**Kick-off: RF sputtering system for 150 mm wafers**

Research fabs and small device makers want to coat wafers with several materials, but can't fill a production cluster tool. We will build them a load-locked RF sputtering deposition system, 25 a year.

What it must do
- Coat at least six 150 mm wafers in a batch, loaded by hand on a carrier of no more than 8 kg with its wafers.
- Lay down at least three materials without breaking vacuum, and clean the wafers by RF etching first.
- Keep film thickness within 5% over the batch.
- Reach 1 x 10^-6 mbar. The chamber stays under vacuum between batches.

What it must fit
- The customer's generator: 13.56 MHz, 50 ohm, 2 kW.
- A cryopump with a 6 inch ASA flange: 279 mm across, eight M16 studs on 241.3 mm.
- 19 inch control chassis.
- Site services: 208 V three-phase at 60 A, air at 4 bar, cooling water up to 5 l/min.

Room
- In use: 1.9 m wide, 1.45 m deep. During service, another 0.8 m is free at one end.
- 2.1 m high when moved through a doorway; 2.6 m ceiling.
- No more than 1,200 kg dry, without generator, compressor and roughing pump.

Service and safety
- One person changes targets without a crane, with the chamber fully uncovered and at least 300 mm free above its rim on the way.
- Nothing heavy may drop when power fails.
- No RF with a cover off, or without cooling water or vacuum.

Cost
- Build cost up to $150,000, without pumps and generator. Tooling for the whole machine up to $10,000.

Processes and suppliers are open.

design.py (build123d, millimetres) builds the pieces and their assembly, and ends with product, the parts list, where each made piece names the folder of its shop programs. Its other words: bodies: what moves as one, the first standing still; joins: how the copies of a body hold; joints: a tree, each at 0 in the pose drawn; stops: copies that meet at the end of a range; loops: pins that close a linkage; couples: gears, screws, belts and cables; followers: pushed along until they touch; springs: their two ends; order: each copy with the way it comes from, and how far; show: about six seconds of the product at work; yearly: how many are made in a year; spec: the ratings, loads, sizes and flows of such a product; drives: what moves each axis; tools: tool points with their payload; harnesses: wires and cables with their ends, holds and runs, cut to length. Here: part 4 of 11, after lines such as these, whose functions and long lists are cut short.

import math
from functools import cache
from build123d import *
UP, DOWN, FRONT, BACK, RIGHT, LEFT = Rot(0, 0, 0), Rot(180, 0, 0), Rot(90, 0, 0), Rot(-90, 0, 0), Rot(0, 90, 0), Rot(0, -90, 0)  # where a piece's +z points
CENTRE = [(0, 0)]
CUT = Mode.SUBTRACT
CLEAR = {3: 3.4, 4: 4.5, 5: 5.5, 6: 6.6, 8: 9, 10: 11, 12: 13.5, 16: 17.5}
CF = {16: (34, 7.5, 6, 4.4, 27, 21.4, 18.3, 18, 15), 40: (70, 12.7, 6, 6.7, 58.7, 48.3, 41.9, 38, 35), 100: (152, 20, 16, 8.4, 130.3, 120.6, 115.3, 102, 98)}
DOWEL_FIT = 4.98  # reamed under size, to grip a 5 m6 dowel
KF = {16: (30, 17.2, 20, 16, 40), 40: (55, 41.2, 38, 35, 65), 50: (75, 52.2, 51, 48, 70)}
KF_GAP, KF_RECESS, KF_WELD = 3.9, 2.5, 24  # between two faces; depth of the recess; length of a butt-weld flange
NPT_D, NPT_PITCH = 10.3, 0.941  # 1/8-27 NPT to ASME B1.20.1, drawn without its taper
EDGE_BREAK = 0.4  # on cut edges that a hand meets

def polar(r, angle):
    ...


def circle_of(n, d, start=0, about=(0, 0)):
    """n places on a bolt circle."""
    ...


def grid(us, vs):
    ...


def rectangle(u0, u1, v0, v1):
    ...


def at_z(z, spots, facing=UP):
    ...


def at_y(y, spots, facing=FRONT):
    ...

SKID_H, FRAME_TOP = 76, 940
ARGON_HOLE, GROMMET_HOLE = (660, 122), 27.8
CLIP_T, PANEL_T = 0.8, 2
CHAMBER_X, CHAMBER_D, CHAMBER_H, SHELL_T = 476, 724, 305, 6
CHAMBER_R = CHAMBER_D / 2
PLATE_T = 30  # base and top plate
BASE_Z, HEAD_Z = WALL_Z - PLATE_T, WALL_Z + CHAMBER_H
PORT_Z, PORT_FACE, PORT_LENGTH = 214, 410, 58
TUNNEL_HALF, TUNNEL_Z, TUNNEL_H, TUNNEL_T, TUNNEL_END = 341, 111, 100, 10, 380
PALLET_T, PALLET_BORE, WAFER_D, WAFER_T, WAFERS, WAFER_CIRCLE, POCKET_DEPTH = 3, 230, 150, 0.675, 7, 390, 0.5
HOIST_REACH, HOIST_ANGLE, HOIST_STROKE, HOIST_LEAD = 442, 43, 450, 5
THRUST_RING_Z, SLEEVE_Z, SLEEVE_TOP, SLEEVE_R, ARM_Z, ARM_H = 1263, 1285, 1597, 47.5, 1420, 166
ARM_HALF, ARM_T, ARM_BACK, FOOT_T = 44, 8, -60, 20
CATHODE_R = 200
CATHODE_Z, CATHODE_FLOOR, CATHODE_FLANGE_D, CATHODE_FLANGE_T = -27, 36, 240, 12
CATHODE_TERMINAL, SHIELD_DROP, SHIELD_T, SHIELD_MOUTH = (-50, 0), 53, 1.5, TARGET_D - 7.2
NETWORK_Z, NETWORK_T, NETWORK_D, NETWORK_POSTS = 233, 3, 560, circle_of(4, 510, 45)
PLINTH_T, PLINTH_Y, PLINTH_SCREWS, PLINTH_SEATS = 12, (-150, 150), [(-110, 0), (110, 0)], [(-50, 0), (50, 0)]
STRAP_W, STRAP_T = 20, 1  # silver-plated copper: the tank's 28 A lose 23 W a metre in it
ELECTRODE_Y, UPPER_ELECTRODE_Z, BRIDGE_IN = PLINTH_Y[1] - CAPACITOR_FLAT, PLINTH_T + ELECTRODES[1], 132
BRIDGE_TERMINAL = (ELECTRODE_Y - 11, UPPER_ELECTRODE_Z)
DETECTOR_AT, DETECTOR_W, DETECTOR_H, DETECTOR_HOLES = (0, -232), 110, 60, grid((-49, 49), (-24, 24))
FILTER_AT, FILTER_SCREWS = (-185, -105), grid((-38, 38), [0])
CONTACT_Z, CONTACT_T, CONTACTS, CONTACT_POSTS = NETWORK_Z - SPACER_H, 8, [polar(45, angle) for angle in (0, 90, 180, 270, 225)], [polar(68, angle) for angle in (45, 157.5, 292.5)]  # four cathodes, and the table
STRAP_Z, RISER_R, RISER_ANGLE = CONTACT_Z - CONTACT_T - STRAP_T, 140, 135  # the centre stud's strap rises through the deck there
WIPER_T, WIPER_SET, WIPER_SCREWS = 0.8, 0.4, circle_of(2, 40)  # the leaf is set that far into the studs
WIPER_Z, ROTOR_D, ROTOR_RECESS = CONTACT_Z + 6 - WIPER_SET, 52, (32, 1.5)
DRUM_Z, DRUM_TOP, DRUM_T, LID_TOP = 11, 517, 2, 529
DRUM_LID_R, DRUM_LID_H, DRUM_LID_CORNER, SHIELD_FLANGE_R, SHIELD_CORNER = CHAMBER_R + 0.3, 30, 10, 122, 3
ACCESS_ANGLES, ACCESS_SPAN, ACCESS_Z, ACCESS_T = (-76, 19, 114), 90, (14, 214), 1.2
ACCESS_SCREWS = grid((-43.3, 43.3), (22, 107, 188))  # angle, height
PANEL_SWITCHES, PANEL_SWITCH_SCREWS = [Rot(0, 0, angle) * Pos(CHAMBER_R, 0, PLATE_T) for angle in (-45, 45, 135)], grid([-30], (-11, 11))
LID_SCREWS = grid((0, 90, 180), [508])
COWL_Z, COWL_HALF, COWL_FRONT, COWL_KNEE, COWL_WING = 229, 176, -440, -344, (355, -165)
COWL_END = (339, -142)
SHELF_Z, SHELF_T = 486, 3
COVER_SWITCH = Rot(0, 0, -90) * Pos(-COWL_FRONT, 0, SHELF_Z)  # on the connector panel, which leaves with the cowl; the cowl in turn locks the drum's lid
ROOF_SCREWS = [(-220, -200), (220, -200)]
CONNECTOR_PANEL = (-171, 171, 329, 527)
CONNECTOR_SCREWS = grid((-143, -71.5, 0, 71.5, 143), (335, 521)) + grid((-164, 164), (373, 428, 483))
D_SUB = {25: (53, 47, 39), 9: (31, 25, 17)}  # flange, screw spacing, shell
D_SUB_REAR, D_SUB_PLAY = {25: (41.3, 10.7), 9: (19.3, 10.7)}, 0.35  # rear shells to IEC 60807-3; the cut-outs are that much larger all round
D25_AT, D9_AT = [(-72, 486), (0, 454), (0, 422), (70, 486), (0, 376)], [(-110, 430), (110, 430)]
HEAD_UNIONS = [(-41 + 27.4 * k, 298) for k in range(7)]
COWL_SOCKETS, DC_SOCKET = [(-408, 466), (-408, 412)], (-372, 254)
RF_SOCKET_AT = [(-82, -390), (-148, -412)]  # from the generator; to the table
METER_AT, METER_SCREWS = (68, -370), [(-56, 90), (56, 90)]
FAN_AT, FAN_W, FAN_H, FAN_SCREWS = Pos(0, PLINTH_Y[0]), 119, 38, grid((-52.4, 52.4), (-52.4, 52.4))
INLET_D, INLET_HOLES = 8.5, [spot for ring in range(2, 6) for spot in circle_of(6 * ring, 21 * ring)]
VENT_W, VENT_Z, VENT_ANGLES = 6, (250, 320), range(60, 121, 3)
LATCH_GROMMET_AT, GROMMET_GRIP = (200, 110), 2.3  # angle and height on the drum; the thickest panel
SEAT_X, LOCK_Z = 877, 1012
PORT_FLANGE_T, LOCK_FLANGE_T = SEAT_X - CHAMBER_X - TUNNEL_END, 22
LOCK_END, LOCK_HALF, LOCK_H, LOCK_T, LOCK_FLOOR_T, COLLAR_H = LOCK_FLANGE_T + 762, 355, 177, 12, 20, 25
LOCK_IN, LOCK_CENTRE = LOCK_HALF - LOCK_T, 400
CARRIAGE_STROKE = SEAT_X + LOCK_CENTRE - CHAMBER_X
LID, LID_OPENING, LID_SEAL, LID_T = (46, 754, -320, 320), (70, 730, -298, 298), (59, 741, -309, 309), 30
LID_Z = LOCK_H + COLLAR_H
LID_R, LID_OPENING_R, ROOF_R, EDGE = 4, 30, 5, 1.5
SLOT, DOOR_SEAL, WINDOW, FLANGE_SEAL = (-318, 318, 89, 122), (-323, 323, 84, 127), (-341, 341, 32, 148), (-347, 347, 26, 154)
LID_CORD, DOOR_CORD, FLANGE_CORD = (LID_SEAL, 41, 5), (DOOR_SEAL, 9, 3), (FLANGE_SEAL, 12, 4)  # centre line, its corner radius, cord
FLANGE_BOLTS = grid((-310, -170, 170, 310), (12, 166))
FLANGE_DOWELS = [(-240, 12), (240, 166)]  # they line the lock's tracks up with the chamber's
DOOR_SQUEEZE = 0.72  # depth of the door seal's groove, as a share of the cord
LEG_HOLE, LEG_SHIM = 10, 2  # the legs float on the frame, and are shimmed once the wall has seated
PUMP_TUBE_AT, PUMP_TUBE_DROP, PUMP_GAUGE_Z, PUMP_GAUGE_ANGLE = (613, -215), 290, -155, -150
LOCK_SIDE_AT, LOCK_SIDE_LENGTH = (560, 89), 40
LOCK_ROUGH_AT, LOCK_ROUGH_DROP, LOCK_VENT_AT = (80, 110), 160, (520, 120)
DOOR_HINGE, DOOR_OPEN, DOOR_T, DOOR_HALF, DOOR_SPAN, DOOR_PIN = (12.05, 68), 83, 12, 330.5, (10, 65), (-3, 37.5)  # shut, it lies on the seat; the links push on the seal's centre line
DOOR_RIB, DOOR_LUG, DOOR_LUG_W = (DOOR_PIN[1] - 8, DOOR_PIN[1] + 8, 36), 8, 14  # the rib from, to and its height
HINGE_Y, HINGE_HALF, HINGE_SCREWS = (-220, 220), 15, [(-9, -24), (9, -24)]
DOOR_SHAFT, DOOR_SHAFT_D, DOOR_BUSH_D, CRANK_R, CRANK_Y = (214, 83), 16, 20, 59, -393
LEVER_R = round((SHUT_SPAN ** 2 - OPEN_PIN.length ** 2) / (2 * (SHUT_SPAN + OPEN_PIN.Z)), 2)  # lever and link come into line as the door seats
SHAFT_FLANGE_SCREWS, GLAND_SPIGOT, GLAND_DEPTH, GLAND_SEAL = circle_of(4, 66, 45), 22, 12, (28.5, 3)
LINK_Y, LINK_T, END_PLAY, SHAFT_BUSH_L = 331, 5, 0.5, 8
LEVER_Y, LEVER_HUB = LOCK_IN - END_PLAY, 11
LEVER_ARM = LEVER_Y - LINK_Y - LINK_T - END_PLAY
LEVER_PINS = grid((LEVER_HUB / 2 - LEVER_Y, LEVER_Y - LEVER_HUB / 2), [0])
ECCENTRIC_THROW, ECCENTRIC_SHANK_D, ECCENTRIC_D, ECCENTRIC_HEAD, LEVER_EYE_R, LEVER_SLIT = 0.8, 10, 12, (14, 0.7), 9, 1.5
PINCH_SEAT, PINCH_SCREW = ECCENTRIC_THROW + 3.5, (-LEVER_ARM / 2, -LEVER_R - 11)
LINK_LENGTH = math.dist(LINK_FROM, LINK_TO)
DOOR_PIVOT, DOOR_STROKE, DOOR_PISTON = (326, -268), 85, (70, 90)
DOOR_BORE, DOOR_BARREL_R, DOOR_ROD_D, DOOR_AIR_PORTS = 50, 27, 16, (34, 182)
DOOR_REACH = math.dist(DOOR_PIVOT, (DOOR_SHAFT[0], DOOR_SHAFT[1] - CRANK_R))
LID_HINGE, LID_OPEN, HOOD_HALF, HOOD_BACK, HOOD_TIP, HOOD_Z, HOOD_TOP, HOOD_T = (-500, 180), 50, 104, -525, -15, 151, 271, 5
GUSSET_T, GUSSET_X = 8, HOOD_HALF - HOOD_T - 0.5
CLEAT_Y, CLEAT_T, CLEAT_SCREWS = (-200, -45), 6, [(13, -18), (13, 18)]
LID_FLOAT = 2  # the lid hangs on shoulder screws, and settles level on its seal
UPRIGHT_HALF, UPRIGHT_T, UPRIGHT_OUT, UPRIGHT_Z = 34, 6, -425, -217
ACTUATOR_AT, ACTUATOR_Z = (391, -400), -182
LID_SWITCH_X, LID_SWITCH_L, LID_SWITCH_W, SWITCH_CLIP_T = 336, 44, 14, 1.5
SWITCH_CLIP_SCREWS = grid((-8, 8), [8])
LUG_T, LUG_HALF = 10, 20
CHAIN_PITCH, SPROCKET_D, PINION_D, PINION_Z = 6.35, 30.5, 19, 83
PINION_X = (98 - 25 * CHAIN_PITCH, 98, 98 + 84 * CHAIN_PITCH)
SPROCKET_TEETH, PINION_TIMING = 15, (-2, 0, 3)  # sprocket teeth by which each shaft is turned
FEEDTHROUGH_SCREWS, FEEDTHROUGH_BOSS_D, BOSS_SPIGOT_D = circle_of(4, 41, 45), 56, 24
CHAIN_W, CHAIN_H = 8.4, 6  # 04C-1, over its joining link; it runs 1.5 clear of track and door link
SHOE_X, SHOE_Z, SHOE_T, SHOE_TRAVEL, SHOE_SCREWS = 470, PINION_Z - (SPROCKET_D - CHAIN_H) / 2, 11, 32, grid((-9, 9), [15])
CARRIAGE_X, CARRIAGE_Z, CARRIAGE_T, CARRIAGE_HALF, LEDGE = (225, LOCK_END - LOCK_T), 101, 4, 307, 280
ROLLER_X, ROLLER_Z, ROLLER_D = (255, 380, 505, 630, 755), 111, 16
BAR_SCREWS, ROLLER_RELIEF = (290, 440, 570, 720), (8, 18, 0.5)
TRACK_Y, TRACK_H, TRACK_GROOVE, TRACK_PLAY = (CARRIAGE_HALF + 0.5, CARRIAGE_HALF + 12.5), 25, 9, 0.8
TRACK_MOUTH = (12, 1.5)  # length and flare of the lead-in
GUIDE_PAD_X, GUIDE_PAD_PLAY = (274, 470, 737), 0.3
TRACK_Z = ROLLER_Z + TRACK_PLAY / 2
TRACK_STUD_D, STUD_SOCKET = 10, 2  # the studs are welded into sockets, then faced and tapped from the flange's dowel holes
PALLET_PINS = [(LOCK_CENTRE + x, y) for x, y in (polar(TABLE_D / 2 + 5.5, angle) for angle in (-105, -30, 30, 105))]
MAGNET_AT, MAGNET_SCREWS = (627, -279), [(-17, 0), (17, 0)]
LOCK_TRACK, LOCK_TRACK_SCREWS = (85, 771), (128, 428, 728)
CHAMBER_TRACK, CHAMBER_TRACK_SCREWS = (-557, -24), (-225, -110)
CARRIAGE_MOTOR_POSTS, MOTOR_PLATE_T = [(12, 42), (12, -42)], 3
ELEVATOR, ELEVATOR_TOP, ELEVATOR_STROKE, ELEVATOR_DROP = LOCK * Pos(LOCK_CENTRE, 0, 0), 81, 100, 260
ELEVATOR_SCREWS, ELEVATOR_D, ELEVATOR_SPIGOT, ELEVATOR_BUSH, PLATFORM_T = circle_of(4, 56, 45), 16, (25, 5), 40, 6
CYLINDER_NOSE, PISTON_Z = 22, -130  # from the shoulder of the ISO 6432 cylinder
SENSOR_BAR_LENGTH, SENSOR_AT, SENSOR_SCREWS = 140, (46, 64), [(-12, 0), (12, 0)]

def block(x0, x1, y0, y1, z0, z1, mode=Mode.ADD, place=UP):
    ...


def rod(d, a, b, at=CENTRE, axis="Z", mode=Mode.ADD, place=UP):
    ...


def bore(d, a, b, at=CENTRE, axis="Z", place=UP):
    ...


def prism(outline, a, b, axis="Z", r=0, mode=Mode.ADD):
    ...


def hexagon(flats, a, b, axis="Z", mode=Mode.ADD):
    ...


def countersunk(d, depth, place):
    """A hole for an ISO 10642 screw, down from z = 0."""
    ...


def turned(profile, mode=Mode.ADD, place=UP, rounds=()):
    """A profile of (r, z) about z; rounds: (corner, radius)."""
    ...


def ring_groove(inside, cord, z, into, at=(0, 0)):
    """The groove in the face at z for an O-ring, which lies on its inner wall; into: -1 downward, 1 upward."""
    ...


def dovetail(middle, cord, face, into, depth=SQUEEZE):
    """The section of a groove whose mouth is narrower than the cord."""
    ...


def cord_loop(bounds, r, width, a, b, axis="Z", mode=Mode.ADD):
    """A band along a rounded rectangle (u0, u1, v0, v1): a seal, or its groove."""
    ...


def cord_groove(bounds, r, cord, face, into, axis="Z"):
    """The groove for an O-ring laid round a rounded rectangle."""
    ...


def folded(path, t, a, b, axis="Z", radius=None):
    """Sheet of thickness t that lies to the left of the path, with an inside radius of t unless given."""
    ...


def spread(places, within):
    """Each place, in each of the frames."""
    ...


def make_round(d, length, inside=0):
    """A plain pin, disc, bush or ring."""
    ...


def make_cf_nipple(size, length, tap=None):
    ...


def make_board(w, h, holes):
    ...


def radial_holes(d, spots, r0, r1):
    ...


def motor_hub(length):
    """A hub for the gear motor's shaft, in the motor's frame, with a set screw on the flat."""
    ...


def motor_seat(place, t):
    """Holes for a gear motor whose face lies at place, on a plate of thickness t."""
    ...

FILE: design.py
def make_return_strap():
    """From the load capacitor's upper electrode to the bridge's leg."""
    x, z = PLINTH_SEATS[1][0], UPPER_ELECTRODE_Z
    with BuildPart() as strip:
        folded([(BRIDGE_IN, BRIDGE_TERMINAL[0] - 8), (BRIDGE_IN, ELECTRODE_Y), (x - STRAP_W / 2, ELECTRODE_Y)], STRAP_T, z - STRAP_W / 2, z + STRAP_W / 2)
        bore(CLEAR[4], ELECTRODE_Y - STRAP_T, ELECTRODE_Y, [(x, z)], "Y")
        bore(CLEAR[4], BRIDGE_IN - STRAP_T, BRIDGE_IN, [BRIDGE_TERMINAL], "X")
    return strip.part


def make_selector_strap():
    """From the centre stud along +x, up through the deck, and round to the tune capacitor's upper electrode."""
    head, half = Rot(0, 0, -RISER_ANGLE), STRAP_W / 2
    x, z = PLINTH_SEATS[0][0], NETWORK_Z + NETWORK_T + UPPER_ELECTRODE_Z
    tip = (head * Pos(x + half, ELECTRODE_Y)).position
    with BuildPart() as strip:
        folded([(-half, STRAP_Z), (RISER_R, STRAP_Z), (RISER_R, z)], STRAP_T, -half, half, "Y")
        folded([(tip.X, tip.Y), (RISER_R, tip.Y + RISER_R - tip.X), (RISER_R, half)], STRAP_T, z - half, z + half)
        bore(CLEAR[6], STRAP_Z, STRAP_Z + STRAP_T)
        bore(CLEAR[4], ELECTRODE_Y - 2 * STRAP_T, ELECTRODE_Y + STRAP_T, [(x, z)], "Y", head)
    return strip.part


def make_cathode_strap():
    """From its stud out over the shutters' motors, and down into the cathode."""
    stud, terminal, floor = CONTACTS[0][0], CATHODE_R + CATHODE_TERMINAL[0], CATHODE_Z + CATHODE_FLOOR
    with BuildPart() as strip:
        folded([(stud - 8, STRAP_Z), (terminal - 13, STRAP_Z), (terminal - 13, floor), (terminal + 10, floor)], STRAP_T, -STRAP_W / 2, STRAP_W / 2, "Y")
        bore(CLEAR[6], STRAP_Z, STRAP_Z + STRAP_T, [(stud, 0)])
        bore(CLEAR[4], floor, floor + STRAP_T, [(terminal, 0)])
    return strip.part


def make_fan():
    with BuildPart() as fan:
        prism(rectangle(-FAN_W / 2, FAN_W / 2, -FAN_W / 2, FAN_W / 2), -FAN_H, 0, r=6)
        bore(FAN_W - 4, -FAN_H, 0)
        rod(46, -FAN_H, -5)
        for angle in (45, 135):
            block(-FAN_W / 2, FAN_W / 2, -2.5, 2.5, -FAN_H, 3 - FAN_H, place=Rot(0, 0, angle))
        for angle in range(0, 360, 72):
            block(17, 54, -16, 16, -0.8, 0.8, place=Rot(0, 0, angle) * Pos(0, 0, -18) * Rot(35, 0, 0))
        bore(4, -10, 0, FAN_SCREWS)
    return fan.part


def make_detector_board():
    return make_board(DETECTOR_W, DETECTOR_H, DETECTOR_HOLES)


def make_dc_filter():
    with BuildPart() as case:
        prism(rectangle(-30, 30, -45, 45), 0, 50, r=4)
        prism(rectangle(-45, 45, -12, 12), 0, 2, r=3)
        rod(14, -55, 55, [(0, 32)], "Y")
        bore(CLEAR[4], 0, 2, FILTER_SCREWS)
    return case.part


def make_contact_disc():
    with BuildPart() as disc:
        rod(156, -CONTACT_T, 0)
        bore(CLEAR[6], -CONTACT_T, 0, CONTACTS + CENTRE)
        bore(6, -CONTACT_T, 0, CONTACT_POSTS)
    return disc.part

def make_contact_stud():
    with BuildPart() as stud:
        turned([(0, -16), (2.4, -16), (3, -15.4), (3, 0), (8, 0), (8, 4.5), (5, 6), (0, 6)])
    return stud.part


def make_selector_rotor():
    end = NETWORK_Z + NETWORK_T - WIPER_Z - WIPER_T
    with BuildPart() as rotor:
        motor_hub(end)
        rod(ROTOR_D, end - 8, end)
        bore(ROTOR_RECESS[0], end - ROTOR_RECESS[1], end)
        bore(3, end - 8, end, WIPER_SCREWS)
    return rotor.part


def make_selector_wiper():
    """A leaf: its middle bridges the rotor's recess and bears on the centre stud, its forked tip with 14 N on one of the five."""
    with BuildPart() as blade:
        prism(rectangle(-ROTOR_D / 2, 53, -STRAP_W / 2, STRAP_W / 2), 0, WIPER_T, r=4)
        block(ROTOR_D / 2 + 2, 53, -0.5, 0.5, 0, WIPER_T, CUT)
        bore(CLEAR[3], 0, WIPER_T, WIPER_SCREWS)
    return blade.part

# ---------- Head housing ----------


def sector(span, z0, z1, mode, mid=0):
    prism([(0, 0), polar(600, mid - span / 2), polar(600, mid), polar(600, mid + span / 2)], z0, z1, mode=mode)


def arm_notch():
    half = ARM_HALF + ARM_T + 1
    block(-HOIST_REACH, -300, -half, half, 0, ARM_Z + ARM_H + 1 - HEAD_Z, CUT, Rot(0, 0, HOIST_ANGLE))


def make_drum():
    with BuildPart() as drum:
        turned(rectangle(CHAMBER_R - DRUM_T, CHAMBER_R, DRUM_Z, DRUM_TOP))
        chamfer(drum.edges().filter_by(GeomType.CIRCLE), EDGE_BREAK)
        for mid in ACCESS_ANGLES:
            sector(ACCESS_SPAN - 8, PLATE_T + 12, ACCESS_Z[1] - 16, CUT, mid)
            radial_holes(4, [(mid + angle, z) for angle, z in ACCESS_SCREWS if z > PLATE_T], 350, 370)
            radial_holes(CLEAR[4], [(mid + angle, z) for angle, z in ACCESS_SCREWS if z < PLATE_T], 350, 370)
        sector(46, COWL_Z + 25, DRUM_TOP - 35, CUT, -90)
        radial_holes(4, LID_SCREWS, 350, 370)
        radial_holes(GROMMET_HOLE, [LATCH_GROMMET_AT], 350, 370)
        for angle in VENT_ANGLES:
            block(350, 370, -VENT_W / 2, VENT_W / 2, *VENT_Z, CUT, Rot(0, 0, angle))
        skin = drum.faces().filter_by(GeomType.CYLINDER).sort_by(lambda face: face.bounding_box().size.X)[-1]
        chamfer(skin.edges().filter_by_position(Axis.Z, VENT_Z[0] - 1, VENT_Z[1] + 1).filter_by_position(Axis.Y, CHAMBER_R / 2, CHAMBER_R + 1), EDGE_BREAK)
        arm_notch()
    return drum.part


def make_access_panel():
    with BuildPart() as panel:
        turned(rectangle(CHAMBER_R, CHAMBER_R + ACCESS_T, *ACCESS_Z), place=Rot(0, 0, 180))
        sector(ACCESS_SPAN, 0, DRUM_TOP, Mode.INTERSECT)
        radial_holes(CLEAR[4], ACCESS_SCREWS, 350, 370)
    return panel.part


def make_panel_switch():
    """Its plunger is held in by the panel at x = 0."""
    with BuildPart() as switch:
        prism(rectangle(-42, -12, -18, 18), 0, 28, r=3)
        rod(7, -12, -0.02, [(0, 20)], "X")
        bore(CLEAR[4], 0, 28, PANEL_SWITCH_SCREWS)
        bore(8, 9, 28, PANEL_SWITCH_SCREWS)
    return switch.part


def make_switch_shelf():
    """Reaches from the drum to the connector panel."""
    with BuildPart() as shelf:
        prism(rectangle(-22, 22, COWL_FRONT + 10, 20 - CHAMBER_R), -SHELF_T, 0, r=3)
        bore(CHAMBER_D, -SHELF_T, 0)
        bore(4, -SHELF_T, 0, PANEL_SWITCH_SCREWS, place=Pos(0, 0, -SHELF_Z) * COVER_SWITCH)
    return shelf.part


def make_drum_lid():
    r = DRUM_LID_R
    with BuildPart() as lid:
        turned([(0, 0), (r + DRUM_T, 0), (r + DRUM_T, -DRUM_LID_H), (r, -DRUM_LID_H), (r, -DRUM_T), (0, -DRUM_T)], rounds=[(4, DRUM_LID_CORNER), (1, DRUM_LID_CORNER + DRUM_T)], place=Rot(0, 0, 45))
        chamfer(lid.edges().filter_by(GeomType.CIRCLE).group_by(Axis.Z)[0], EDGE_BREAK)
        radial_holes(CLEAR[4], [(angle, z - LID_TOP) for angle, z in LID_SCREWS], 350, 370)
        bore(4, -DRUM_T, 0, ROOF_SCREWS + [(METER_AT[0] + x, METER_AT[1] + y) for x, y in METER_SCREWS])
        with Locations(*spread(at_z(0, INLET_HOLES), [FAN_AT])):
            CounterSinkHole(INLET_D / 2, INLET_D / 2 + EDGE_BREAK, DRUM_T, 90)
        bore(CLEAR[4], -DRUM_T, 0, FAN_SCREWS, place=FAN_AT)
    return lid.part


def cowl_plan():
    right = [(COWL_HALF, COWL_FRONT), (COWL_HALF, COWL_KNEE), COWL_WING, COWL_END]
    return [(-x, y) for x, y in right[::-1]] + right


def make_cowl():
    x0, x1, z0, z1 = CONNECTOR_PANEL
    with BuildPart() as cowl:
        folded(cowl_plan(), DRUM_T, COWL_Z, LID_TOP)
        prism(rectangle(x0 + 15, x1 - 15, z0 + 14, z1 - 14), COWL_FRONT, COWL_FRONT + DRUM_T, "Y", r=5, mode=CUT)
        bore(4, COWL_FRONT, COWL_FRONT + DRUM_T, CONNECTOR_SCREWS, "Y")
        bore(12.5, COWL_FRONT, COWL_FRONT + DRUM_T, HEAD_UNIONS, "Y")
        bore(22.5, -COWL_HALF, DRUM_T - COWL_HALF, COWL_SOCKETS + [DC_SOCKET], "X")
        arm_notch()
    return cowl.part


def make_cowl_roof():
    with BuildPart() as roof:
        prism(cowl_plan(), 0, DRUM_T, r=3)
        block(-FAN_W / 2, FAN_W / 2, -FAN_W / 2, FAN_W / 2, 0, DRUM_T, CUT, FAN_AT)
        bore(CLEAR[4], 0, DRUM_T, ROOF_SCREWS + [(METER_AT[0] + x, METER_AT[1] + y) for x, y in METER_SCREWS])
    return roof.part


def make_cowl_floor():
    half = COWL_HALF - DRUM_T
    right = [(half, COWL_FRONT + DRUM_T), (half, COWL_KNEE + 1), (half + 30, COWL_KNEE + 31), (half + 30, -250)]
    with BuildPart() as floor:
        prism([(-x, y) for x, y in right[::-1]] + right, 0, DRUM_T, r=3)
        bore(CHAMBER_D + 1, 0, DRUM_T)
        bore(16.2, 0, DRUM_T, RF_SOCKET_AT)
    return floor.part


def make_connector_panel():
    with BuildPart() as panel:
        prism(rectangle(*CONNECTOR_PANEL), -PANEL_T, 0, r=4)
        bore(CLEAR[4], -PANEL_T, 0, CONNECTOR_SCREWS)
        for pins, spots, angle in ((25, D25_AT, 0), (9, D9_AT, 90)):
            pitch, (x, y) = D_SUB[pins][1], (size / 2 + D_SUB_PLAY for size in D_SUB_REAR[pins])
            for spot in spots:
                place = Pos(*spot) * Rot(0, 0, angle)
                block(-x, x, -y, y, -PANEL_T, 0, CUT, place)
                bore(3, -PANEL_T, 0, [(-pitch / 2, 0), (pitch / 2, 0)], place=place)
    return panel.part


def make_earth_strip():
    with BuildPart() as strip:
        prism(rectangle(-168, 8, -7, 7), 0, 1, r=1)
        bore(CLEAR[4], 0, 1, [(x, 0) for x, _ in CONNECTOR_SCREWS[1:6:2]])
    return strip.part


def make_d_socket(pins):
    (flange, pitch, shell), (x, y) = D_SUB[pins], (size / 2 for size in D_SUB_REAR[pins])
    with BuildPart() as socket:
        prism(rectangle(-flange / 2, flange / 2, -6.3, 6.3), 0, 1, r=1.5)
        prism(rectangle(-shell / 2, shell / 2, -4.2, 4.2), 0, 7, r=2.5)
        prism(rectangle(-x, x, -y, y), -8, 0, r=2.5)
        bore(3.2, 0, 1, [(-pitch / 2, 0), (pitch / 2, 0)])
    return socket.part


def make_d_plug(pins):
    flange, _, shell = D_SUB[pins]
    with BuildPart() as plug:
        prism([(-flange / 2, 3.5), (flange / 2, 3.5), (flange / 2, 18), (7, 42), (-7, 42), (-flange / 2, 18)], -8, 8, "Y", r=2)
        prism(rectangle(-shell / 2, shell / 2, -4.2, 4.2), 3.5, 7, r=2.5, mode=CUT)
    return plug.part


@cache
def make_bulkhead(d, flats, nose, length, passage=0):
    """A fitting or socket that a nut holds in a panel: thread d behind z = 0, a hexagon and a nose in front."""
    with BuildPart() as fitting:
        rod(d, -18, 0)
        hexagon(flats, 0, 5)
        rod(nose, 5, length)
        chamfer(fitting.edges().group_by(Axis.Z)[-1], 1)
        bore(passage or nose - 5, -18 if passage else length - 6, length)
    return fitting.part


def make_dc_connector():
    with BuildPart() as connector:
        prism(rectangle(-22, 22, -17, 17), 0, 46, r=5)
        rod(20, -36, 36, [(0, 26)], "X")
        rod(22, -18, 0)
    return connector.part


def make_bias_meter_case():
    with BuildPart() as case:
        prism(rectangle(-49, 49, 0, 48), 0, 120, "Y", r=3)
        block(-62, 62, 82, 98, 0, 2)
        block(-47, 47, 0, 4, 2, 46, CUT)
        rod(12, -4, 4, [(-28, 20), (0, 20), (26, 20)], "Y")
        bore(CLEAR[4], 0, 2, METER_SCREWS)
    return case.part

# ---------- Load lock ----------


def door_groove():
    """The dovetail's section along each straight, its width at the floor, and where the straights end."""
    (_, side, *heights), r, cord = DOOR_CORD
    sections = [[(x, z) for z, x in dovetail(middle, cord, 0, -1, DOOR_SQUEEZE)] for middle in heights]
    return sections, sections[0][2][1] - sections[0][3][1], side - r


def make_port_flange():
    """The door's seal is held along its straights; the groove's two ends are plain, and let the cutter in."""
    sections, wide, straight = door_groove()
    with BuildPart() as flange:
        block(-PORT_FLANGE_T, 0, -LOCK_HALF, LOCK_HALF, 0, LOCK_H)
        chamfer(flange.faces().sort_by(Axis.X)[-1].edges(), EDGE)
        prism(rectangle(*SLOT), -PORT_FLANGE_T, 0, "X", r=6, mode=CUT)
        with BuildPart(mode=CUT):
            cord_loop(*DOOR_CORD[:2], wide, -DOOR_SQUEEZE * DOOR_CORD[2], 0, "X")
            block(-PORT_FLANGE_T, 0, -straight, straight, 0, LOCK_H, CUT)
        for section in sections:
            prism(section, -straight, straight, "Y", mode=CUT)
        bore(DOWEL_FIT, -15, 0, FLANGE_DOWELS, "X")
        bore(CLEAR[8], -PORT_FLANGE_T, 0, FLANGE_BOLTS, "X")
        bore(5, -13, 0, [(y + dy, DOOR_HINGE[1] + dz) for y in HINGE_Y for dy, dz in HINGE_SCREWS], "X")
    return flange.part


def make_lock_flange():
    with BuildPart() as flange:
        block(0, LOCK_FLANGE_T, -LOCK_HALF, LOCK_HALF, 0, LOCK_H)
        chamfer(flange.faces().filter_by(Axis.X).edges(), EDGE)
        prism(rectangle(*WINDOW), 0, LOCK_FLANGE_T, "X", r=6, mode=CUT)
        cord_groove(*FLANGE_CORD, 0, 1, "X")
        bore(8, 0, 18, FLANGE_BOLTS, "X")
        bore(5.1, 0, 14, FLANGE_DOWELS, "X")
    return flange.part


def make_near_lock_wall():
    with BuildPart() as wall:
        block(LOCK_FLANGE_T, LOCK_END, 0, LOCK_T, 0, LOCK_H - LOCK_T)
        bore(GLAND_SPIGOT, 0, LOCK_T - SHAFT_BUSH_L, [DOOR_SHAFT], "Y")
        bore(DOOR_BUSH_D, 0, LOCK_T, [DOOR_SHAFT], "Y")
        bore(TRACK_STUD_D + 0.1, LOCK_T - STUD_SOCKET, LOCK_T, grid(LOCK_TRACK_SCREWS, [TRACK_Z]), "Y")
        bore(5, 0, -8.5, SHOE_SCREWS, "Y", Pos(SHOE_X, LOCK_T, SHOE_Z))
        bore(5, 0, 8.5, [(DOOR_SHAFT[0] + x, DOOR_SHAFT[1] + z) for x, z in SHAFT_FLANGE_SCREWS], "Y")
        bore(12, 0, LOCK_T, grid(PINION_X[1:], [PINION_Z]), "Y")
        bore(4, 0, 8.5, [(x + dx, PINION_Z + dz) for x in PINION_X[1:] for dx, dz in FEEDTHROUGH_SCREWS], "Y")
        bore(5, 0, 8.5, [(PINION_X[2] + x, PINION_Z + z) for x, z in CARRIAGE_MOTOR_POSTS], "Y")
        bore(CF[40][7], 0, LOCK_T, [LOCK_SIDE_AT], "Y")
    return wall.part


def make_far_lock_wall():
    with BuildPart() as wall:
        block(LOCK_FLANGE_T, LOCK_END, 0, LOCK_T, 0, LOCK_H - LOCK_T)
        bore(DOOR_BUSH_D, 0, SHAFT_BUSH_L, [DOOR_SHAFT], "Y")
        bore(TRACK_STUD_D + 0.1, 0, STUD_SOCKET, grid(LOCK_TRACK_SCREWS, [TRACK_Z]), "Y")
    return wall.part


def make_lock_end_wall():
    with BuildPart() as wall:
        block(-LOCK_T, 0, -LOCK_IN, LOCK_IN, LOCK_FLOOR_T, LOCK_H - LOCK_T)
    return wall.part


def make_lock_floor():
    with BuildPart() as floor:
        block(LOCK_FLANGE_T, LOCK_END, -LOCK_IN, LOCK_IN, 0, LOCK_FLOOR_T)
        chamfer(floor.faces().sort_by(Axis.X)[-1].edges(), EDGE_BREAK)
        bore(CF[100][7], 0, LOCK_FLOOR_T, [PUMP_TUBE_AT])
        bore(KF[40][2], 0, LOCK_FLOOR_T, [LOCK_ROUGH_AT])
        bore(KF[16][2], 0, LOCK_FLOOR_T, [LOCK_VENT_AT])
        bore(ELEVATOR_D + 1, 0, LOCK_FLOOR_T, [(LOCK_CENTRE, 0)])
        bore(ELEVATOR_SPIGOT[0], 0, ELEVATOR_SPIGOT[1] + 0.5, [(LOCK_CENTRE, 0)])
        bore(5, 0, 11, ELEVATOR_SCREWS, place=Pos(LOCK_CENTRE, 0, 0))
    return floor.part


def make_lock_roof():
    with BuildPart() as roof:
        block(LOCK_FLANGE_T, LOCK_END, -LOCK_HALF, LOCK_HALF, -LOCK_T, 0)
        fillet(roof.edges().filter_by(Axis.X).group_by(Axis.Z)[-1], ROOF_R)
        chamfer(roof.faces().sort_by(Axis.X)[-1].edges(), EDGE_BREAK)
        prism(rectangle(*LID_OPENING), -LOCK_T, 0, r=LID_OPENING_R, mode=CUT)
    return roof.part


def make_lock_collar():
    with BuildPart() as collar:
        prism(rectangle(*LID), 0, COLLAR_H, r=LID_R)
        prism(rectangle(*LID_OPENING), 0, COLLAR_H, r=LID_OPENING_R, mode=CUT)
        chamfer(collar.edges().group_by(Axis.Z)[-1], EDGE_BREAK)
        cord_groove(*LID_CORD, COLLAR_H, -1)
    return collar.part


def make_lock_leg():
    with BuildPart() as leg:
        rod(24, 0, LOCK_Z - FRAME_TOP - LEG_SHIM)
        bore(8, 0, 37)
    return leg.part


def make_lock_pump_tube():
    with BuildPart() as tube:
        turned(rectangle(CF[100][8] / 2, CF[100][7] / 2, PORT_LENGTH - PUMP_TUBE_DROP, LOCK_FLOOR_T), place=Rot(0, 0, 180))
        bore(16, 0, 60, [(0, PUMP_GAUGE_Z)], "X")
    return tube.part


def make_gauge_boss():
    return make_round(16, 13, NPT_D)


def make_cf40_nipple():
    return make_cf_nipple(40, LOCK_SIDE_LENGTH, 6)


def make_lock_roughing_stub():
    return make_round(KF[40][2], LOCK_ROUGH_DROP + LOCK_FLOOR_T - KF_WELD, KF[40][3])


def make_thermocouple_gauge():
    with BuildPart() as gauge:
        rod(NPT_D, -9, 0)
        hexagon(14, 0, 7)
        turned([(0, 7), (9, 7), (14, 12), (14, 36), (0, 36)])
        rod(8, 36, 48)
        rod(2.4, 36, 46, circle_of(8, 17.5))
    return gauge.part

# ---------- Lock lid ----------


def make_lock_lid():
    with BuildPart() as lid:
        block(*LID, 0, LID_T)
        chamfer(lid.faces().filter_by(Axis.Z).edges(), EDGE)
        prism(rectangle(*LID), 0, LID_T, r=LID_R, mode=Mode.INTERSECT)
        bore(6, LID_T - 15, LID_T, [(LOCK_CENTRE + side * (HOOD_HALF + dx), y + dy) for side in (-1, 1) for y in CLEAT_Y for dx, dy in CLEAT_SCREWS])
        bore(10, LID_T - 22, LID_T, [(LOCK_CENTRE, 0)])  # for an eye bolt
    return lid.part


def make_lid_arm():
    with BuildPart() as arm:
        folded([(HOOD_TIP, HOOD_TOP), (HOOD_BACK, HOOD_TOP), (HOOD_BACK, HOOD_Z)], HOOD_T, -HOOD_HALF, HOOD_HALF, "X", 6.5)
        bore(4, HOOD_BACK, HOOD_BACK + HOOD_T, [(LID_SWITCH_X - LOCK_CENTRE + x, HOOD_Z + z) for x, z in SWITCH_CLIP_SCREWS], "Y")
    return arm.part


def make_lid_arm_cheek():
    back, top, over = HOOD_BACK + HOOD_T, HOOD_TOP - HOOD_T, LID_Z + LID_T + 2 * LID_FLOAT
    with BuildPart() as cheek:
        prism([(back, HOOD_Z), (-450, HOOD_Z), (-362, LOCK_H + 5), (LID[2] - 5, LOCK_H + 5), (LID[2] - 5, over), (HOOD_TIP, over), (HOOD_TIP, top), (back + 7, top), (back, top - 7)], 0, HOOD_T, "X")
        bore(12, 0, HOOD_T, [LID_HINGE], "X")
    return cheek.part


def make_lid_cleat():
    with BuildPart() as cleat:
        prism(rectangle(0, 24, -30, 30), 0, CLEAT_T, r=2)
        bore(CLEAR[8], 0, CLEAT_T, CLEAT_SCREWS)
    return cleat.part


def make_actuator_lug():
    """A rib from the arm's back wall to near its tip, which spreads the actuator's thrust."""
    back, tip, top = HOOD_BACK + HOOD_T - ACTUATOR_AT[1], CLEAT_Y[1] - ACTUATOR_AT[1], HOOD_TOP - HOOD_T - LID_HINGE[1]
    with BuildPart() as lug:
        prism([(-16, -16), (16, -16), (70, top - 28), (tip, top - 12), (tip, top), (back + 8, top), (back, top - 8), (back, 40), (-44, 24)], 0, LUG_T, "X", r=3)
        bore(10, 0, LUG_T, axis="X")
    return lug.part


def make_hinge_gusset():
    y, z = LID_HINGE
    with BuildPart() as gusset:
        prism([(-LOCK_HALF, 8), (-LOCK_HALF, LOCK_H - 7), (y + 2, z + 14), (y - 14, z), (y - 7, z - 12)], 0, GUSSET_T, "X")
        rod(30, 0, GUSSET_T, [LID_HINGE], "X")
        bore(8, 0, GUSSET_T, [LID_HINGE], "X")
    return gusset.part


def make_lid_upright():
    with BuildPart() as upright:
        block(0, UPRIGHT_T, UPRIGHT_OUT, -LOCK_HALF, UPRIGHT_Z, 150)
        bore(10, 0, UPRIGHT_T, [(ACTUATOR_AT[1], ACTUATOR_Z)], "X")
    return upright.part


def make_upright_foot():
    with BuildPart() as foot:
        block(-UPRIGHT_HALF - UPRIGHT_T, UPRIGHT_HALF + UPRIGHT_T, UPRIGHT_OUT, -LOCK_HALF, -UPRIGHT_T, 0)
    return foot.part


def make_cylinder_bracket():
    top = UPRIGHT_Z - UPRIGHT_T - DOOR_PIVOT[1]
    with BuildPart() as bracket:
        prism([(-14, -19), (56, -19), (114, 16), (114, top), (59, top), (-2, 20)], 0, 8, "Y", r=2)
        bore(8, 0, 8, axis="Y")
    return bracket.part


def make_actuator_housing():
    left = LOCK_CENTRE - UPRIGHT_HALF - ACTUATOR_AT[0] + 0.5
    with BuildPart() as housing:
        prism(rectangle(-24, 24, -28, 85), 22, 65, r=10)
        rod(48, 65, 165, [(0, 58)])
        rod(46, 65, 268)
        rod(40, 268, 292)
        block(-10, 10, -9, 9, 0, 22)
        rod(20, left, left + 2 * UPRIGHT_HALF - 1, axis="X")
        bore(10, -40, 60, axis="X")
        bore(25.1, 120, 292)
    return housing.part


def make_actuator_rod():
    eye = LID_HINGE[1] - ACTUATOR_Z
    with BuildPart() as piston:
        rod(25, 130, eye + 12)
        for side in (-1, 1):
            block(side * (LUG_HALF - LUG_T - 0.5), side * 13, -13, 13, eye - 30, eye + 12, CUT)
        bore(10, -13, 13, [(0, eye)], "X")
    return piston.part


def make_lid_switch():
    with BuildPart() as switch:
        prism(rectangle(0, LID_SWITCH_W, -LID_SWITCH_W, 0), -LID_SWITCH_L / 2, LID_SWITCH_L / 2, "X", r=2)
    return switch.part


def make_switch_clip():
    """Holds the tilt switch under the arm's back edge."""
    w = LID_SWITCH_W
    with BuildPart() as clip:
        folded([(w, 6 - w), (w, -w), (0, -w), (0, 14)], SWITCH_CLIP_T, -14, 14, "X")
        bore(CLEAR[4], -SWITCH_CLIP_T, 0, SWITCH_CLIP_SCREWS, "Y")
    return clip.part


def make_isolation_door():
    """Drawn shut, about its hinge."""
    lug_y = HINGE_Y[1] - HINGE_HALF
    with BuildPart() as door:
        block(-DOOR_T, 0, -DOOR_HALF, DOOR_HALF, *DOOR_SPAN)
        block(0, DOOR_RIB[2], -DOOR_HALF, DOOR_HALF, *DOOR_RIB[:2])
        for side in (-1, 1):
            block(-DOOR_LUG, DOOR_LUG, side * lug_y, side * (lug_y - DOOR_LUG_W), -DOOR_LUG, DOOR_RIB[0])
        for z, r in ((DOOR_SPAN[0], 3.5), (DOOR_RIB[0], 5.5)):  # at the lugs' roots
            fillet(door.edges().filter_by(Axis.X).filter_by_position(Axis.Y, -lug_y, lug_y).filter_by_position(Axis.Z, z - 1, z + 1), r)
        for side in (-1, 1):
            bore(6, side * lug_y, side * (lug_y - DOOR_LUG_W), axis="Y")
            bore(6, side * DOOR_HALF, side * (DOOR_HALF - 12), [DOOR_PIN], "Y")
    return door.part


def make_door_hinge_block():
    half, seat = HINGE_HALF - END_PLAY, -DOOR_HINGE[0]
    with BuildPart() as hinge:
        with BuildSketch(Plane.XZ) as section:
            Polygon((seat, -31), (-4, -31), (-4, -7), (0, -7), (0, 7), (seat, 7), align=None)
            fillet(section.vertices().sort_by_distance((-4, -7))[0], 3.5)
            Circle(7)
            Circle(4, mode=CUT)
        extrude(amount=half, both=True)
        bore(CLEAR[5], seat, 0, HINGE_SCREWS, "X")
    return hinge.part


def make_door_link():
    """Cranked, to pass under the carriage's drive shaft."""
    door = -LINK_LENGTH
    with BuildPart() as link:
        prism([(0, 9), (door + 94, -19), (door + 86, -19), (door, 7), (door, -8), (door + 80, -39.5), (door + 93, -38), (0, -9)], 0, LINK_T, "Y")
        for eye, d, at in ((21, ECCENTRIC_D, CENTRE), (17, 10, [(door, 0)])):
            rod(eye, 0, LINK_T, at, "Y")
            bore(d, 0, LINK_T, at, "Y")
        for face in (0, LINK_T):  # the eccentric's head, on either hand
            bore(ECCENTRIC_HEAD[0], face - ECCENTRIC_HEAD[1], face + ECCENTRIC_HEAD[1], axis="Y")
    return link.part


def make_door_lever():
    """Its slit eye pinches the eccentric."""
    x, r, tip = ECCENTRIC_THROW, LEVER_EYE_R, PINCH_SCREW[1] - 4
    with BuildPart() as lever:
        prism([(-13, 13), (-13, -13), (x - r, r - LEVER_R), (x - r, tip), (x + r, tip), (x + r, r - LEVER_R), (13, -13), (13, 13)], -LEVER_HUB, 0, "Y", r=2)
        block(-13, 13, -LEVER_HUB, -LEVER_ARM, tip, -12, CUT)
        bore(DOOR_SHAFT_D + 0.03, -LEVER_HUB, 0, axis="Y")
        bore(DOWEL_FIT, -13, 13, [(-LEVER_HUB / 2, 0)], "X")
        bore(ECCENTRIC_SHANK_D, -LEVER_ARM, 0, [(x, -LEVER_R)], "Y")
        block(x - LEVER_SLIT / 2, x + LEVER_SLIT / 2, -LEVER_ARM, 0, tip, -LEVER_R, CUT)
        prism(rectangle(PINCH_SEAT, 20, tip - 5, PINCH_SCREW[1] + 4.6), -LEVER_ARM, 0, "Y", r=1.6, mode=CUT)
        bore(3, x - r, x, [PINCH_SCREW], "X")
        bore(CLEAR[3], x, x + r, [PINCH_SCREW], "X")
    return lever.part


def make_toggle_eccentric():
    """Sets the door seal's squeeze. Its head lies inside the link's eye, clear of the chain."""
    (head, sunk), end = ECCENTRIC_HEAD, END_PLAY + LINK_T + 0.2
    key = circle_of(6, 5.1 / math.cos(math.pi / 6), about=(ECCENTRIC_THROW, 0))
    with BuildPart() as pin:
        rod(ECCENTRIC_SHANK_D - 0.02, -LEVER_ARM, 0, [(ECCENTRIC_THROW, 0)])
        rod(ECCENTRIC_D - 0.05, 0, end)
        rod(head - 0.4, end - sunk, end)
        prism(key, -LEVER_ARM, end, mode=CUT)
    return pin.part


def make_door_shaft():
    with BuildPart() as shaft:
        rod(DOOR_SHAFT_D, CRANK_Y - 7, LOCK_IN + 7, axis="Y")
        chamfer(shaft.edges().filter_by(GeomType.CIRCLE), 0.8)
        bore(DOWEL_FIT, -10, 10, LEVER_PINS + [(CRANK_Y, 0)], "X")
    return shaft.part


def make_shaft_flange():
    boss, spigot = -CRANK_Y - 6 - LOCK_HALF, GLAND_SPIGOT / 2 - 0.025
    clear, seat = DOOR_SHAFT_D / 2 + 0.25, DOOR_BUSH_D / 2
    with BuildPart() as flange:
        turned([(clear, -3.5), (spigot - 0.8, -3.5), (spigot, -2.7), (spigot, 0), (41, 0), (41, 11), (40, 12), (16, 12), (16, boss), (seat + 0.6, boss), (seat, boss - 1.5), (seat, boss - GLAND_DEPTH), (clear, boss - GLAND_DEPTH)])
        ring_groove(*GLAND_SEAL, 0, 1)
        bore(CLEAR[5], 0, 12, SHAFT_FLANGE_SCREWS)
    return flange.part


def make_door_crank():
    with BuildPart() as crank:
        prism([(-13, 22), (-13, -CRANK_R + 14), (-8, -CRANK_R - 8), (8, -CRANK_R - 8), (13, -CRANK_R + 14), (13, 22)], -5, 5, "Y", r=3)
        bore(DOOR_SHAFT_D, -5, 5, axis="Y")
        bore(10, -5, 5, [(0, -CRANK_R)], "Y")
        block(-1.5, 1.5, -5, 5, 0, 22, CUT)
        bore(DOWEL_FIT, -13, 13, axis="X")
        bore(4, -13, 13, [(0, 14)], "X")
        bore(CLEAR[4], -13, 0, [(0, 14)], "X")
        bore(7.5, -13, -8, [(0, 14)], "X")
    return crank.part


def make_door_cylinder_barrel():
    with BuildPart() as barrel:
        turned([(0, 14), (22, 14), (22, 25), (DOOR_BARREL_R, 25), (DOOR_BARREL_R, 196), (DOOR_BARREL_R - 2, 200), (18, 200), (18, 222), (0, 222)])
        rod(24, -23.5, 15.5, axis="Y")
        block(-12, 12, -15.5, 15.5, 0, 14)
        rod(12, -DOOR_BARREL_R - 6, -15, grid([0], DOOR_AIR_PORTS), "X")
        bore(10, -30, 30, axis="Y")
        bore(DOOR_ROD_D + 0.1, DOOR_PISTON[1], 222)
        bore(DOOR_BORE, DOOR_PISTON[0], DOOR_PISTON[1] + DOOR_STROKE)
    return barrel.part


def make_door_cylinder_rod():
    with BuildPart() as piston:
        rod(DOOR_BORE - 0.1, *DOOR_PISTON)
        rod(DOOR_ROD_D, DOOR_PISTON[1], DOOR_REACH - 45)
        hexagon(19, DOOR_REACH - 56, DOOR_REACH - 50)
        prism(rectangle(-11, 11, DOOR_REACH - 50, DOOR_REACH + 12), -11, 11, "Y", r=3)
        block(-11, 11, -5.2, 5.2, DOOR_REACH - 24, DOOR_REACH + 12, CUT)
        bore(8, -11, 0, [(0, DOOR_REACH)], "Y")
        bore(6, 0, 11, [(0, DOOR_REACH)], "Y")
    return piston.part

# ---------- Carriage ----------


def make_carriage_fork():
    """The pallet lies on its two ledges and its back; the table rises between them."""
    with BuildPart() as fork:
        block(*CARRIAGE_X, 1 - CARRIAGE_HALF, CARRIAGE_HALF - 1, 0, CARRIAGE_T)
        block(0, LOCK_CENTRE, -LEDGE, LEDGE, 0, CARRIAGE_T, CUT)
        bore(2 * LEDGE, 0, CARRIAGE_T, [(LOCK_CENTRE, 0)])
        bore(4, 0, CARRIAGE_T, grid(BAR_SCREWS, [CARRIAGE_HALF - 6]))
        bore(CLEAR[4], 0, CARRIAGE_T, grid(BAR_SCREWS, [6 - CARRIAGE_HALF]))
        bore(4, 0, CARRIAGE_T, MAGNET_SCREWS, place=Pos(*MAGNET_AT))
        bore(5, 0, CARRIAGE_T, PALLET_PINS)
    return fork.part


def make_pallet_pin():
    """Its cone leads the pallet to the middle of the fork."""
    with BuildPart() as pin:
        turned([(0, -CARRIAGE_T), (2.2, -CARRIAGE_T), (2.515, 0.7 - CARRIAGE_T), (2.515, 0), (5, 0), (5, 1), (3.5, 3), (0, 3)])
    return pin.part


def make_carriage_magnet():
    with BuildPart() as magnet:
        prism(rectangle(-30, 30, -15, 15), 0, 6, r=1)
        for spot in MAGNET_SCREWS:
            countersunk(4, 6, Pos(*spot, 6))
    return magnet.part


def make_carriage_bar():
    with BuildPart() as bar:
        block(*CARRIAGE_X, -6, 6, -6, 6)
        bore(5, -6, 6, grid(ROLLER_X, [0]), "Y")
        bore(6, -6, 6, grid(GUIDE_PAD_X, [0]), "Y")
        bore(CLEAR[4], -6, 6, grid(BAR_SCREWS, [0]))
        bore(8, 1.5, 6, grid(BAR_SCREWS, [0]))
        for place in at_y(-6, grid(ROLLER_X, [0])) + at_y(6, grid(ROLLER_X, [0]), BACK):  # only a roller's inner ring bears
            turned(rectangle(ROLLER_RELIEF[0] / 2, ROLLER_RELIEF[1] / 2, -ROLLER_RELIEF[2], 0), CUT, place)
    return bar.part


def make_guide_pad():
    """Guides the carriage sideways on the floor of the track's groove; its cone leads it into the next track."""
    high = TRACK_Y[0] + TRACK_GROOVE - GUIDE_PAD_PLAY - CARRIAGE_HALF
    with BuildPart() as pad:
        turned([(0, -10), (2.5, -10), (3.03, -9), (3.03, 0), (7, 0), (7, high - 1.5), (5, high), (0, high)])
    return pad.part


def make_carriage_rack():
    with BuildPart() as rack:
        block(*CARRIAGE_X, -5, 5, PINION_Z + PINION_D / 2 + 0.1 - CARRIAGE_Z, 0)
        bore(4, -6, 0, grid(BAR_SCREWS, [0]))
    return rack.part

def track(span, screws, stop=None):
    wide, half = TRACK_Y[1] - TRACK_Y[0], (ROLLER_D + TRACK_PLAY) / 2
    block(*span, 0, wide, -TRACK_H / 2, TRACK_H / 2)
    prism(rectangle(stop or span[0] - 20, span[1] + 20, -half, half), 0, TRACK_GROOVE, "Y", r=6, mode=CUT)
    for x, inward in ((span[1], -TRACK_MOUTH[0]), (span[0], TRACK_MOUTH[0]))[:1 if stop else 2]:
        prism([(x, -half - TRACK_MOUTH[1]), (x + inward, -half), (x + inward, half), (x, half + TRACK_MOUTH[1])], 0, TRACK_GROOVE, "Y", mode=CUT)
    for place in at_y(TRACK_GROOVE, grid(screws, [0])):
        countersunk(4, wide - TRACK_GROOVE, place)


def make_lock_track():
    half = (LOCK_TRACK[1] - LOCK_TRACK[0]) / 2
    with BuildPart() as rail:
        track((-half, half), [x - sum(LOCK_TRACK) / 2 for x in LOCK_TRACK_SCREWS])
    return rail.part


def make_chamber_track():
    """Its closed end stops the carriage over the table."""
    with BuildPart() as rail:
        track(CHAMBER_TRACK, CHAMBER_TRACK_SCREWS, ROLLER_X[0] - CARRIAGE_STROKE - ROLLER_D / 2)
    return rail.part


def track_stud(wall):
    """Drilled through, so that its socket is pumped out."""
    length = wall + STUD_SOCKET - TRACK_Y[1]
    rod(TRACK_STUD_D, 0, length)
    bore(3.3, 0, length)
    bore(4, 0, 9.5)


def make_lock_track_stud():
    with BuildPart() as stud:
        track_stud(LOCK_IN)
    return stud.part


def make_chamber_track_stud():
    with BuildPart() as stud:
        track_stud(TUNNEL_HALF - TUNNEL_T)
    return stud.part


def both_tracks(y, screws, outward=True):
    return at_y(-y, grid(screws, [TRACK_Z]), FRONT if outward else BACK) + at_y(y, grid(screws, [TRACK_Z]), BACK if outward else FRONT)


def make_feedthrough_boss():
    """Its spigot passes the cheek, and is welded all round on the vacuum side while the cheek is still loose."""
    seat = TUNNEL_HALF - LOCK_HALF
    with BuildPart() as boss:
        rod(FEEDTHROUGH_BOSS_D, seat, 0)
        rod(BOSS_SPIGOT_D - 0.1, seat - TUNNEL_T, seat)
        bore(12, seat - TUNNEL_T, 0)
        bore(4, -8.5, 0, FEEDTHROUGH_SCREWS)
    return boss.part


def make_feedthrough_housing():
    with BuildPart() as housing:
        turned([(4.05, 0), (25, 0), (25, 10), (14, 10), (14, 26), (4.05, 26)])
        ring_groove(15.5, 2.5, 0, 1)
        bore(CLEAR[4], 0, 10, FEEDTHROUGH_SCREWS)
    return housing.part


@cache
def make_feedthrough_shaft():
    with BuildPart() as shaft:
        rod(8, -70, 52)
        block(-4, 4, 3, 5, -70, -13, CUT)
        block(-4, 4, 3, 5, 28, 52, CUT)
    return shaft.part


@cache
def make_carriage_pinion():
    with BuildPart() as pinion:
        rod(PINION_D, -5, 5)
        rod(17, -15, -5)
        bore(8, -15, 5)
        bore(4, 0, 9, [(0, -10)], "Y")
    return pinion.part


@cache
def make_sprocket():
    """15 teeth for 04C chain, the teeth at z = 0."""
    with BuildPart() as sprocket:
        rod(SPROCKET_D + 3, -1.4, 1.4)
        bore(4.2, -2, 2, circle_of(SPROCKET_TEETH, SPROCKET_D + 0.9))
        rod(19, -14, -1.4)
        bore(8, -14, 2)
        bore(4, 0, 10, [(0, -9)], "Y")
    return sprocket.part


def make_chain(centres):
    with BuildPart() as chain:
        with BuildSketch():
            SlotCenterToCenter(centres, SPROCKET_D + CHAIN_H)
            SlotCenterToCenter(centres, SPROCKET_D - CHAIN_H, mode=CUT)
        extrude(amount=CHAIN_W / 2, both=True)
        with BuildSketch():
            SlotCenterToCenter(centres, SPROCKET_D + 3)
        extrude(amount=1.55, both=True, mode=CUT)
    return chain.part


def make_chain_shoe():
    """Slid down its slots, it bends the inner chain's lower strand and takes up 4.5 of slack."""
    with BuildPart() as shoe:
        with BuildSketch(Plane.XZ) as outline:
            Polygon((0, -0.5), (18, 3), (18, SHOE_TRAVEL + 23), (-18, SHOE_TRAVEL + 23), (-18, 3), align=None)
            fillet(outline.vertices().sort_by_distance((0, 0))[0], 30)
        extrude(amount=-22)
        block(-18, 18, SHOE_T, 22, 8, SHOE_TRAVEL + 23, CUT)
        with BuildSketch(Plane.XZ):
            with Locations([(x, z + SHOE_TRAVEL / 2) for x, z in SHOE_SCREWS]):
                SlotCenterToCenter(SHOE_TRAVEL, CLEAR[5], rotation=90)
        extrude(amount=-SHOE_T, mode=CUT)
    return shoe.part


def make_shaft_coupling():
    with BuildPart() as coupling:
        turned(rectangle(4, 9, 0, 25))
        bore(4, 0, 9, [(0, 5), (0, 20)], "Y")
    return coupling.part


def make_carriage_motor_plate():
    with BuildPart() as plate:
        prism(rectangle(-44, 22, -50, 50), 0, MOTOR_PLATE_T, r=4)
        motor_seat(UP, MOTOR_PLATE_T)
        bore(CLEAR[5], 0, MOTOR_PLATE_T, [(-x, y) for x, y in CARRIAGE_MOTOR_POSTS])
    return plate.part


def make_sensor_bar():
    with BuildPart() as bar:
        block(0, SENSOR_BAR_LENGTH, -8, 0, -4, 4)
        bore(3, -8, 0, [(x + dx, 0) for x in SENSOR_AT for dx, _ in SENSOR_SCREWS], "Y")
    return bar.part


def make_carriage_sensor():
    """Reads the carriage's magnet through the wall, where it gives about 1 mT."""
    with BuildPart() as switch:
        prism(rectangle(-19, 19, -11, 7), 0, 9, r=1.5)
        bore(CLEAR[3], 0, 9, SENSOR_SCREWS)
        bore(6.4, 3, 9, SENSOR_SCREWS)
    return switch.part

# ---------- Elevator ----------


def make_elevator_housing():
    spigot, top = ELEVATOR_SPIGOT[0] / 2 - 0.025, ELEVATOR_SPIGOT[1]
    gland, clear = top - ELEVATOR_BUSH - 3.5, ELEVATOR_D / 2 + 0.25
    with BuildPart() as housing:
        turned([(10.6, top), (spigot - 0.8, top), (spigot, top - 0.8), (spigot, 0), (35, 0), (35, -10), (19, -10), (19, 1 - ELEVATOR_DROP), (18, -ELEVATOR_DROP),
                (clear, -ELEVATOR_DROP), (clear, gland), (10, gland), (10, top - 1.5)])
        bore(22, -ELEVATOR_DROP, CYLINDER_NOSE + 6 - ELEVATOR_DROP)
        ring_groove(*GLAND_SEAL, 0, -1)
        bore(CLEAR[5], -10, 0, ELEVATOR_SCREWS)
        bore(5, 0, 20, [(0, -80)], "Y")  # vent
    return housing.part


def make_elevator_shaft():
    low, top = CYLINDER_NOSE + 2 - ELEVATOR_DROP, ELEVATOR_TOP - PLATFORM_T / 2
    with BuildPart() as shaft:
        rod(ELEVATOR_D, low, top)
        chamfer(shaft.edges().filter_by(GeomType.CIRCLE), 1)
        bore(10, low, low + 25)
        bore(5, top - 16, top)
    return shaft.part


def make_elevator_platform():
    """Its cone enters the pallet's bore."""
    r = PALLET_BORE / 2
    with BuildPart() as platform:
        turned([(0, -PLATFORM_T), (r + 15, -PLATFORM_T), (r + 15, 0), (r - 0.5, 0), (r - 2.5, PALLET_T), (0, PALLET_T)])
        bore(ELEVATOR_D + 0.1, -PLATFORM_T, -PLATFORM_T / 2)
        bore(CLEAR[5], -PLATFORM_T, PALLET_T)
    return platform.part


def make_elevator_cylinder():
    with BuildPart() as body:
        turned([(0, -185), (9, -185), (9, -164), (15, -164), (15, -147), (13.25, -147), (13.25, -17), (15, -17), (15, 0), (11, 0), (11, CYLINDER_NOSE), (0, CYLINDER_NOSE)])
        bore(25, PISTON_Z, PISTON_Z + 12 + ELEVATOR_STROKE)
        bore(10.1, PISTON_Z, CYLINDER_NOSE)
    return body.part
